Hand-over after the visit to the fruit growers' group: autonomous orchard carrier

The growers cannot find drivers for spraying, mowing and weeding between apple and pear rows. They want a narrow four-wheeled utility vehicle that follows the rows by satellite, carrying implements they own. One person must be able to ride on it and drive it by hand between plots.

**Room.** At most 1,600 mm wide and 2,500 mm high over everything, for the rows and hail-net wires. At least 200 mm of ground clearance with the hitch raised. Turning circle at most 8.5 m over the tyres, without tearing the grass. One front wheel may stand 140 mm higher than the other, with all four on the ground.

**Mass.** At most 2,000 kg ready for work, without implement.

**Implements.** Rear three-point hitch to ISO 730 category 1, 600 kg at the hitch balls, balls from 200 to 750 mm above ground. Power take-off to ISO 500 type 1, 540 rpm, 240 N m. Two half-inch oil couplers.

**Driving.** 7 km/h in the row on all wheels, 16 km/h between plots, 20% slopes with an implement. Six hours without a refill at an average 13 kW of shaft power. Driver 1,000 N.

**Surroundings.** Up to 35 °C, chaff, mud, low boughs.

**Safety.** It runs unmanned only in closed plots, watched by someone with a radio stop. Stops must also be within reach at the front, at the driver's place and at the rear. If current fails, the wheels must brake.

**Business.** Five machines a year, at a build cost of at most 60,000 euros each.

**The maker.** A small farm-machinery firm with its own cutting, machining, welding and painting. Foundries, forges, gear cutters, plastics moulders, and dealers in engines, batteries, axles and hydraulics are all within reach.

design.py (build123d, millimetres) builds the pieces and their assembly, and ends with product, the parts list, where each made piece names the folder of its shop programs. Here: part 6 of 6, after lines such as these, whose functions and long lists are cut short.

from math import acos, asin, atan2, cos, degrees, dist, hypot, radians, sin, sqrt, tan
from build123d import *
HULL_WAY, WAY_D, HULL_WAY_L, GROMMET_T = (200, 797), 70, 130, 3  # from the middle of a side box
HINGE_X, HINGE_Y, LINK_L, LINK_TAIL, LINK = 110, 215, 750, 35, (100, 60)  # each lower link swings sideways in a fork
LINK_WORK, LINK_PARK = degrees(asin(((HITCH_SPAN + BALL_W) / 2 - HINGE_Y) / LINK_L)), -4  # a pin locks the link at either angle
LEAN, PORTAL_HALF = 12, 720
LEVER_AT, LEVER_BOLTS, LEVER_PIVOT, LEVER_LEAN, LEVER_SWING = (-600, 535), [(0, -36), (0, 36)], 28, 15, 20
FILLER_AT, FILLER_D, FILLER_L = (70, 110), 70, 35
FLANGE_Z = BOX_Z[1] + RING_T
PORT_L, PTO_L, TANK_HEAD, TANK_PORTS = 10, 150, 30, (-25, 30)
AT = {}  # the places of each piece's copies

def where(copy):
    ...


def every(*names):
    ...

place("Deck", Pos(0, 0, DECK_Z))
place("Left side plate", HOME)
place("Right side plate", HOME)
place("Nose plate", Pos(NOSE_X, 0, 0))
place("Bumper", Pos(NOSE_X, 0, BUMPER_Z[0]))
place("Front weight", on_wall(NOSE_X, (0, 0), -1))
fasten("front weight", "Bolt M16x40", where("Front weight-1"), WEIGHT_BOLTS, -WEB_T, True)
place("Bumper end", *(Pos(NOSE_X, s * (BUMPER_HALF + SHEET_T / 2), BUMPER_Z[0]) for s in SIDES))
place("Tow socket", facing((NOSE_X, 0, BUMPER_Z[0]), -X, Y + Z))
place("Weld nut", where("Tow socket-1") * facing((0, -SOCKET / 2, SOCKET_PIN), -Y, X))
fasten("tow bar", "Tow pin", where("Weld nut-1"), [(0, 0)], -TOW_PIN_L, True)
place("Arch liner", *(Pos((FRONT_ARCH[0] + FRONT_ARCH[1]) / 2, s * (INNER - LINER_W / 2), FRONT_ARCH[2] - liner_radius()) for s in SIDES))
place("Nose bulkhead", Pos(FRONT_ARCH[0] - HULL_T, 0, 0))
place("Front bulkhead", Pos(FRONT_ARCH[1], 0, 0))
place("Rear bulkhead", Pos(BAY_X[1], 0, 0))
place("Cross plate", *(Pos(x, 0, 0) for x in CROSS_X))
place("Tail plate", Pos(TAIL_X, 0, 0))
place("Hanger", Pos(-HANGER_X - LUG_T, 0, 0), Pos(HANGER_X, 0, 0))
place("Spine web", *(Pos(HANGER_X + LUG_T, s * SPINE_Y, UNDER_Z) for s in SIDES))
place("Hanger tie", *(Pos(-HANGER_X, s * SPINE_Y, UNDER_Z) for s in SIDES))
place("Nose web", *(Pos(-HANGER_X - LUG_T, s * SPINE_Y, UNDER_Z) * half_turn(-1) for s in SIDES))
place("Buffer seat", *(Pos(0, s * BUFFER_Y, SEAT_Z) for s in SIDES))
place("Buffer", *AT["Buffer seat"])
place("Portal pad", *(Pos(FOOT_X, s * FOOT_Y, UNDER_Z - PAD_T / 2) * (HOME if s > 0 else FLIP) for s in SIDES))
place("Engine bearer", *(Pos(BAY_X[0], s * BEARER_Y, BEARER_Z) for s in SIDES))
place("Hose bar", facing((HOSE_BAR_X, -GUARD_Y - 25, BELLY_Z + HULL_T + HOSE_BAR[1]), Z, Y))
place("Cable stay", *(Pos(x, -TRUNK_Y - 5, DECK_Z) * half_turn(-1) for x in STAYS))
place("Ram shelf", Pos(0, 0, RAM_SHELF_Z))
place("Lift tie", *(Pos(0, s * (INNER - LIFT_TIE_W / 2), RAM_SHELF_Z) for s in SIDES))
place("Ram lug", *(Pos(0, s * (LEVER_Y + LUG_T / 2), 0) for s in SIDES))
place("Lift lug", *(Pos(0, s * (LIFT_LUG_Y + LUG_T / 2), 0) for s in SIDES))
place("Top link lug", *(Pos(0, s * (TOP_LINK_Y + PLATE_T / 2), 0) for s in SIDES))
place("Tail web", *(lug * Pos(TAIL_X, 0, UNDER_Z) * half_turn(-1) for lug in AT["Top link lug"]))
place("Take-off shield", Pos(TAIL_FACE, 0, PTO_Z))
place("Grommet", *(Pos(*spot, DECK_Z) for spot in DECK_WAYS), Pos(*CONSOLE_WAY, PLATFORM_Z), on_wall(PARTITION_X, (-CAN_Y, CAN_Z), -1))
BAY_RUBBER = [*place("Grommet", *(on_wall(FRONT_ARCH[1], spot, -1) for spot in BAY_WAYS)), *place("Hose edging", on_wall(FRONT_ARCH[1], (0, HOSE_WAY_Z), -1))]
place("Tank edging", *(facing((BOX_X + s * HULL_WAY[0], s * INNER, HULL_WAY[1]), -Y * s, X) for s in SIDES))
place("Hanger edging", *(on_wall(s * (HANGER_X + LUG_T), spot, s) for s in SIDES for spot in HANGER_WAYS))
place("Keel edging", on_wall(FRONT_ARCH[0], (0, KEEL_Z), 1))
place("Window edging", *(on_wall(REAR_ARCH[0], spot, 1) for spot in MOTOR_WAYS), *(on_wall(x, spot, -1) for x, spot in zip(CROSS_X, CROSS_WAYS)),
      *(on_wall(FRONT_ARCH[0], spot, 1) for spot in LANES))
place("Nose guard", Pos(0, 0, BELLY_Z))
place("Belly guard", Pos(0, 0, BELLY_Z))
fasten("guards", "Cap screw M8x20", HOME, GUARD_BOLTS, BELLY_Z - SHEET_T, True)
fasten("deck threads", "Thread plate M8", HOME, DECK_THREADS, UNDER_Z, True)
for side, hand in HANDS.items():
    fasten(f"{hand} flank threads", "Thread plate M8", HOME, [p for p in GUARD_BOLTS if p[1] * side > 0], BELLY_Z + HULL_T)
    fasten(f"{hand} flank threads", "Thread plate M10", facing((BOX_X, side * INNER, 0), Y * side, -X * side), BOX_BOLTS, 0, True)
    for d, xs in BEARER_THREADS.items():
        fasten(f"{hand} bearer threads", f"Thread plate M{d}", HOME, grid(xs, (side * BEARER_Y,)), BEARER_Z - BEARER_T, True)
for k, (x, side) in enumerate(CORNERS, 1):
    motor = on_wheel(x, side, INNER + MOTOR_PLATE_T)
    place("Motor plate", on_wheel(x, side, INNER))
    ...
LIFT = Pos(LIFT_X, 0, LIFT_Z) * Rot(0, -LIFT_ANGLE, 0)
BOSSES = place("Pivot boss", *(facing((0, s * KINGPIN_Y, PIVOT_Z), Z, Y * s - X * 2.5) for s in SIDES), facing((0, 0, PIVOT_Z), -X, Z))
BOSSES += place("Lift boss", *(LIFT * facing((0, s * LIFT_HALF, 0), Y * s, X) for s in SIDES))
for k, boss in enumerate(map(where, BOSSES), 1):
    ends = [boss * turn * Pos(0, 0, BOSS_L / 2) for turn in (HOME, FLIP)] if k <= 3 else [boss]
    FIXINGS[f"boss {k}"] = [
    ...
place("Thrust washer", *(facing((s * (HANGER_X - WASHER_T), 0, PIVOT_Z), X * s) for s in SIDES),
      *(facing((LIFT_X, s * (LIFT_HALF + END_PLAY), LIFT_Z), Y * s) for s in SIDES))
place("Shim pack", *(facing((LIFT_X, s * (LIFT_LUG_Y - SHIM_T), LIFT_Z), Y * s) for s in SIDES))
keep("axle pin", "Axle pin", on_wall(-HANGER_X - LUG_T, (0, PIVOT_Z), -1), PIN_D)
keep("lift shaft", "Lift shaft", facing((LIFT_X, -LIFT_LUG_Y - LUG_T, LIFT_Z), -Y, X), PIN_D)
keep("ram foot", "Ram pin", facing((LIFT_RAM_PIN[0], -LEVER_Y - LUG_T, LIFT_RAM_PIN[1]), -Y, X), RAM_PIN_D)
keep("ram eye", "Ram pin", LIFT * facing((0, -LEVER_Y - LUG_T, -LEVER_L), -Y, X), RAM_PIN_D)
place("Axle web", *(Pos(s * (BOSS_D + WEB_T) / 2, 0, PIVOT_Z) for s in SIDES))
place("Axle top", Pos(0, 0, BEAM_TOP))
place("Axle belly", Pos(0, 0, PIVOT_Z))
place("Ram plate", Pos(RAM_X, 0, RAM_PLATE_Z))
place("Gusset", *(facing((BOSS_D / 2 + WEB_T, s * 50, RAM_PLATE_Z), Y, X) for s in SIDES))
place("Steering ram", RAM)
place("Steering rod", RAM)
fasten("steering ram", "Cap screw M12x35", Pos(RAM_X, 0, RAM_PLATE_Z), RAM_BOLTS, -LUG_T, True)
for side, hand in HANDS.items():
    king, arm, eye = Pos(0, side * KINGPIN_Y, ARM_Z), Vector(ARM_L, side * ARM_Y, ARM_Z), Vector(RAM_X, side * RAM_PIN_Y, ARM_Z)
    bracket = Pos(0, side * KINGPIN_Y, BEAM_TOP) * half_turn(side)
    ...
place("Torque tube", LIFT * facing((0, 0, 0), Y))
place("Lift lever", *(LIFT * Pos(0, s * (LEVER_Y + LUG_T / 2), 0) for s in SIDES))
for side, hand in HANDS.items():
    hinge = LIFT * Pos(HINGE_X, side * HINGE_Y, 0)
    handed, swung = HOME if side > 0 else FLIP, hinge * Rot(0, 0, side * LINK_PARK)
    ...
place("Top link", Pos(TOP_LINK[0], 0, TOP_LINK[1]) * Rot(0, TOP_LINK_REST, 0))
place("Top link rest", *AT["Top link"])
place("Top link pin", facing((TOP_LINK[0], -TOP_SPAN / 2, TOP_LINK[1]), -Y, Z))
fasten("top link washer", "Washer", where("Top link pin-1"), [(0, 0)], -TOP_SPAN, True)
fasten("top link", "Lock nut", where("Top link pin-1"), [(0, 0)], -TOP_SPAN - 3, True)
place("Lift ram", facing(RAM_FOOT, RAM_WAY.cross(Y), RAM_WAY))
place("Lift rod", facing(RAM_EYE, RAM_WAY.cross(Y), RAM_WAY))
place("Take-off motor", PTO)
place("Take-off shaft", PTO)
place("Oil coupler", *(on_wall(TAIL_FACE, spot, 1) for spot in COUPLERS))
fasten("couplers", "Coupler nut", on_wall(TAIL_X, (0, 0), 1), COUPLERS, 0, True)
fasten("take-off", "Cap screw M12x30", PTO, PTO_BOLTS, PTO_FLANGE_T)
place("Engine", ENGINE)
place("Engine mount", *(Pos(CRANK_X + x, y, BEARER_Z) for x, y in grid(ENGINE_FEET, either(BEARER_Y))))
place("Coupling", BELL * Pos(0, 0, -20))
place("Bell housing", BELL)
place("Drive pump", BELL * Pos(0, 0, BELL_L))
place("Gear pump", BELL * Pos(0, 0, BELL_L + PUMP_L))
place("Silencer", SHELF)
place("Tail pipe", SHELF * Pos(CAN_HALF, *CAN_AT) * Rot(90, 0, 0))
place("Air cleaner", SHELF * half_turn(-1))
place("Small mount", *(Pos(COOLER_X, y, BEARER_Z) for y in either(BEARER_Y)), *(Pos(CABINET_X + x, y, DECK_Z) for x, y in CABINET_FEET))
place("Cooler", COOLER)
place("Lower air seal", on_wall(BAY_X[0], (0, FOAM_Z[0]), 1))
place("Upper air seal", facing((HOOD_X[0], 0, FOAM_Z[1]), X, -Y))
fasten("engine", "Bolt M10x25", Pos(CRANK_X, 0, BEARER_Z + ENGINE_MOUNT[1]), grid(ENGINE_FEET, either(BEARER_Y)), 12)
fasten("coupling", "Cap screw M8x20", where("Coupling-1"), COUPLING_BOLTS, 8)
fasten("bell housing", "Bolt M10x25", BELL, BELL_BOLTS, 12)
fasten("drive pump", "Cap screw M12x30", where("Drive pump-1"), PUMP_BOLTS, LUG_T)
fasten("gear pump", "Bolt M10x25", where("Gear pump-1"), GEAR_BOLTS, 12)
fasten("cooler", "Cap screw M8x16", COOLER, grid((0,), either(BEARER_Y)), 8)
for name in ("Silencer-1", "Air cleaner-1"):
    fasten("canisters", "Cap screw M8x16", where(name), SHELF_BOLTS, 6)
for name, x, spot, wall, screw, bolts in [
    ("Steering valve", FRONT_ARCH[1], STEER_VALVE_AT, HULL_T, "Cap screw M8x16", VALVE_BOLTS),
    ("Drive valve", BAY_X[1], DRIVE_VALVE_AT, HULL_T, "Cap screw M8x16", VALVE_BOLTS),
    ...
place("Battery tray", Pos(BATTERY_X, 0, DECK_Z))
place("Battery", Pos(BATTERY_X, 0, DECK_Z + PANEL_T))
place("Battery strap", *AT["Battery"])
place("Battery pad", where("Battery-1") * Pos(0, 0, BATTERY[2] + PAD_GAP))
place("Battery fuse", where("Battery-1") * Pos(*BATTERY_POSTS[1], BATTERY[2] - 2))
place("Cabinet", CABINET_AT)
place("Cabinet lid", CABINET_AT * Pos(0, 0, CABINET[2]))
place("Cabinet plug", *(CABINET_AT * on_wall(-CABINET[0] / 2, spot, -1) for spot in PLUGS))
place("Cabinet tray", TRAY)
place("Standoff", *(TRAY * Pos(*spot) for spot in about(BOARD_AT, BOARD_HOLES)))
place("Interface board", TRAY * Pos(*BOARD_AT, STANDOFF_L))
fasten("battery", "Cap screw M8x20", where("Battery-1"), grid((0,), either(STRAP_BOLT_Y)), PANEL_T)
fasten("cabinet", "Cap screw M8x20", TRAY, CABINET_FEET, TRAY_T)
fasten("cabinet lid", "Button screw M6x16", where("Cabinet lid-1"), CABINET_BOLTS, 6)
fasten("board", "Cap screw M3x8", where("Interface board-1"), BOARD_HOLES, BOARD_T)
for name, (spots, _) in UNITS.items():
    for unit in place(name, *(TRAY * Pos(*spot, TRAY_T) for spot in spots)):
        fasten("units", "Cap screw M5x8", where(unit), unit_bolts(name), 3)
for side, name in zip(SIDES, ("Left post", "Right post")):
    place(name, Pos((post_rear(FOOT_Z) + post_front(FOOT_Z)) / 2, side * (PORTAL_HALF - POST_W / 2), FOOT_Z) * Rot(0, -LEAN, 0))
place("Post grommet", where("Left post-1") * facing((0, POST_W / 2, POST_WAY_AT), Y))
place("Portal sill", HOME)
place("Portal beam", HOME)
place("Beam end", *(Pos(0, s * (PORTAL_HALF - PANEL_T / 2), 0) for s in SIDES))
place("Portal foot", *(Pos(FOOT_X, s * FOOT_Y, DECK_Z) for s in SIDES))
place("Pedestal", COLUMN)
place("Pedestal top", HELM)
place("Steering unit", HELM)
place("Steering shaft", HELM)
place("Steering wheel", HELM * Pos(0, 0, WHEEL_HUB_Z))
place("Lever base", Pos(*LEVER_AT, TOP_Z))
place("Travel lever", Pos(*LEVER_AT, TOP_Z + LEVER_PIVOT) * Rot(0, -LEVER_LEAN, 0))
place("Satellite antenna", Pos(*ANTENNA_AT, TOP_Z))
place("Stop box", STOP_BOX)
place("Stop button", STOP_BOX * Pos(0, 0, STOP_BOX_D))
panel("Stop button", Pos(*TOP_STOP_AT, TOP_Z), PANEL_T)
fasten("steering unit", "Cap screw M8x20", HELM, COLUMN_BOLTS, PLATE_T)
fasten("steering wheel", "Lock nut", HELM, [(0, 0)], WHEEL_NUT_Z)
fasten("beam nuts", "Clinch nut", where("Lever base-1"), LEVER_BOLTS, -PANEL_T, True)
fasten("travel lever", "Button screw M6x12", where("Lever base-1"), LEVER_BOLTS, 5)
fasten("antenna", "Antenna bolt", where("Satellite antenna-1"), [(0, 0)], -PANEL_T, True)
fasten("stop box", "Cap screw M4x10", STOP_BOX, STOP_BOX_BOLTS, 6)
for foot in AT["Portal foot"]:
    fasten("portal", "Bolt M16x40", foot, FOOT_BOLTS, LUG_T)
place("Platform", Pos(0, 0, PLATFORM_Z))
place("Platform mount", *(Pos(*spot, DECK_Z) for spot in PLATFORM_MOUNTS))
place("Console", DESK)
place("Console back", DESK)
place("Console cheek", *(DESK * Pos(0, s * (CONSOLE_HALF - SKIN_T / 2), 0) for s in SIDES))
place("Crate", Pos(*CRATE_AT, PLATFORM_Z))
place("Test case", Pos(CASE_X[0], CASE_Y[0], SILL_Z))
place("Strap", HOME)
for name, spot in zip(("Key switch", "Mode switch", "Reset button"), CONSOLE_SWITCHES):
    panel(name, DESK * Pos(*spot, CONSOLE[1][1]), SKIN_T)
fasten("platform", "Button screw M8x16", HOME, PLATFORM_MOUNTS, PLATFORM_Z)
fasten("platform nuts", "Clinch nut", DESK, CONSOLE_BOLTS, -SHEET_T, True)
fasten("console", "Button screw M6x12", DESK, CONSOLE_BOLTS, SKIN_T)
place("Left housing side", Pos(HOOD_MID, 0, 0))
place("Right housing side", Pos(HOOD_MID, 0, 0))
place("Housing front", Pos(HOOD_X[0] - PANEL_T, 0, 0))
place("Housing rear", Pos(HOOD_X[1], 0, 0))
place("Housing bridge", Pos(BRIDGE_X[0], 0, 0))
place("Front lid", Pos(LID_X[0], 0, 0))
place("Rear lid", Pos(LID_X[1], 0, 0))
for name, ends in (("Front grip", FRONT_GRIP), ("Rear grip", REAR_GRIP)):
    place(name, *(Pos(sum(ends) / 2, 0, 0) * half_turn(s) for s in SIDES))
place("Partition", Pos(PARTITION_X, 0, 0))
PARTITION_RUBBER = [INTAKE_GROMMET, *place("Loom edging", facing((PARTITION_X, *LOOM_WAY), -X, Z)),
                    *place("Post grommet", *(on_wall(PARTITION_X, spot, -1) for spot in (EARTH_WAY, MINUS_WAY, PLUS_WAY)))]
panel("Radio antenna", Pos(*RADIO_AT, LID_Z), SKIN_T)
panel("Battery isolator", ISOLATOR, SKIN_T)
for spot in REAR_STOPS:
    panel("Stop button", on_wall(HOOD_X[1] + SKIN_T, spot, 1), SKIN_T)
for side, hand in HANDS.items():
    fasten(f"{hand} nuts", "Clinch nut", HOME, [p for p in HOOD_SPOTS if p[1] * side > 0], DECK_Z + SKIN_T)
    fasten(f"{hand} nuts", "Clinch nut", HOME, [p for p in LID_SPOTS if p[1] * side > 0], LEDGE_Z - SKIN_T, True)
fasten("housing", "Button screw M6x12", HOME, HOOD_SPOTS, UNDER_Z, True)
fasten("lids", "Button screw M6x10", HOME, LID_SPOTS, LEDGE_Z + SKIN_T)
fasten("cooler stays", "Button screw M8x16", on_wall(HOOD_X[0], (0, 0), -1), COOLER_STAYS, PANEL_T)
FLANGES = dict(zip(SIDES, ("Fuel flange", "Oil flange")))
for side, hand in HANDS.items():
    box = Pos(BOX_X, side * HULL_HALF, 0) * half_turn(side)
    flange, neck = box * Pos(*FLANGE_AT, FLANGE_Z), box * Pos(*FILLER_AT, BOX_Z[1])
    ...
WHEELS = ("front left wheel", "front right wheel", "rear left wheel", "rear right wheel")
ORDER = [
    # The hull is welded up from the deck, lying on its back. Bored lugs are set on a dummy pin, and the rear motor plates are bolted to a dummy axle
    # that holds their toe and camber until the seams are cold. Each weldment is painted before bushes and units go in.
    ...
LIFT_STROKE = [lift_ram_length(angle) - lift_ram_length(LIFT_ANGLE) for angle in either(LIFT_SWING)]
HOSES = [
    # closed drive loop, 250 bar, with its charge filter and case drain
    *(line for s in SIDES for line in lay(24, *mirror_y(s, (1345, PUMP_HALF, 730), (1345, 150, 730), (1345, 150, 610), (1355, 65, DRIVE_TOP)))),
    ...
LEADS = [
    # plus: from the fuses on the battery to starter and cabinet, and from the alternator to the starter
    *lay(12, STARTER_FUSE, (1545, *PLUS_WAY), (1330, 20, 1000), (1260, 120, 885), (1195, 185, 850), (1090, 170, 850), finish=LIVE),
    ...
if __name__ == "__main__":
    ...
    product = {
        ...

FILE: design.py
        "drives": [
            # 300 cm3 and 88%, at 250 bar and at the 285 bar that the reliefs leave; 121 rpm, with one axle fed, is 16 km/h
            *({"joint": wheel, "by": [f"Wheel motor-{k}", f"Wheel hub-{k}"], "rated": 1050, "peak": 1190, "speed": 726, "brake": True}
              for k, wheel in enumerate(WHEELS, 1)),
            # 21 cm2 at 120 and 140 bar
            {"joint": "steering", "by": ["Steering ram-1", "Steering rod-1"], "rated": 25000, "peak": 29000, "speed": 55},
            # 31 cm2 at 140 and 180 bar; its load-holding valve stands as the brake
            {"joint": "lift ram", "by": ["Lift ram-1", "Lift rod-1"], "rated": 43000, "peak": 56000, "speed": 50, "brake": True},
            # 80 cm3 and 90%, at 210 and 230 bar; 48 l/min gives 540 rpm
            {"joint": "take-off", "by": ["Take-off motor-1", "Take-off shaft-1"], "rated": 240, "peak": 265, "speed": 3240},
        ],
        # the implement hangs on both balls; its point lies midway between them
        # rated at the balls; with the front weight, a fifth of the weight stays on the front axle even 610 further back
        "tools": [{"on": "Ball end-1", "at": list((LIFT * Pos(HINGE_X + LINK_L * cos(radians(LINK_WORK)), 0, 0)).position), "payload_kg": 600}],
        "rolls": {"along": [-1, 0, 0], "wheels": [[wheel, f"Tyre-{k}"] for k, wheel in enumerate(WHEELS, 1)]},
        "carries": [{"on": ["Platform-1"], "newtons": 1000}, {"on": every("Ball end"), "newtons": 6000}],
        # Rails. Battery 12 V 90 Ah and alternator 60 A; the isolator lies in the minus lead. Fuses on the plus post: starter 250 A, fuse box 60 A.
        # The key (DESK_LOOM) holds the fuse box's ignition relay, and all of these hang behind it: converter 12 V 8 A (computer with inertial unit and radio,
        # network switch with receiver); interface board 12 V 7.5 A, with its own 5 V 0.5 A; safety relay 12 V 3 A; front bus 12 V 20 A and rear bus 12 V 20 A,
        # whose CAN pairs end on the board, and whose valve supplies pass both contactors in series (40 A a pole).
        # Wheel motors: oil from the drive pump, whose swash control is on the valve controller (REAR_BUS). Brakes: spring-applied; the drive valve, on the same
        # controller, gives them charge pressure, and without current vents them to the tank. Lift ram, take-off motor and couplers: implement valve, likewise.
        # Lift sensor, rear pickups, oil level and oil temperature: inputs of that controller.
        # Steering ram: hand unit, or steering valve on the front module (FRONT_BUS), which also reads the angle sensors, front pickups
        # and travel lever, and feeds the headlamps and the horn, which sounds before each driverless start.
        # Interface board: starter and glow relays, fuel solenoid, speed actuator, engine speed, oil pressure, coolant temperature and fuel level (ENGINE_LOOM),
        # tail lamps (TAIL_LIGHT), start contact, mode switch, reset and warning lamp (DESK_LOOM). The pump is destroked as the engine's speed droops.
        # Four stop buttons (FRONT_STOP, REAR_STOP), the radio stop (RADIO) and the board's heartbeat lie in series in both channels of the safety relay.
        # One of its contacts is the only supply of fuel solenoid, starter relay and glow relay (1.3 A), the others hold the contactors (0.5 A each):
        # when it drops, the engine stops, the pump centres, the brakes close and all valves block. The lever's hold-to-run trigger (FRONT_STOP) drops
        # the contactors alone; only the mode switch at automatic (DESK_LOOM) bridges it, and a change of mode needs a reset.
        # Receiver (RECEIVER): Ethernet, with a second lead to the test case. The fan runs on the engine's belt.
        "cables": HOSES + LEADS,
        "order": ORDER,
        "show": [
            {"move": {"lift ram": round(LIFT_STROKE[0] + 5), "travel lever": LEVER_LEAN}, "seconds": 1.2},
            {"move": {"roll": 1500, "take-off": 1440, "travel lever": 0}, "seconds": 2, "steady": True},
            {"move": {"lift ram": round(LIFT_STROKE[1] - 5), "steering": 85, "steering wheel": 800}, "seconds": 1.2},
            {"move": {"steering": -85, "steering wheel": -800}, "seconds": 1.2},
            {"move": {"steering": 0, "steering wheel": 0, "lift ram": 0, "roll": 2200}, "seconds": 1},
        ],
        "spec": {"grams": 1800000, "size": [None, 2 * PORTAL_HALF, None], "volts": 12,
                 "flows": [{"of": fluid, "bar": 0.1, "bore": bore, "in": list((neck * Pos(0, 0, FILLER_L - 5)).position),
                            "out": list((flange * Pos(TANK_PORTS[0], 4 - TANK_HEAD, HULL_WAY[1] - FLANGE_Z)).position)}
                           for fluid, bore, neck, flange in zip(("diesel", "oil"), (6, 32), AT["Filler neck"], map(where, every(*FLANGES.values())))]},
    }
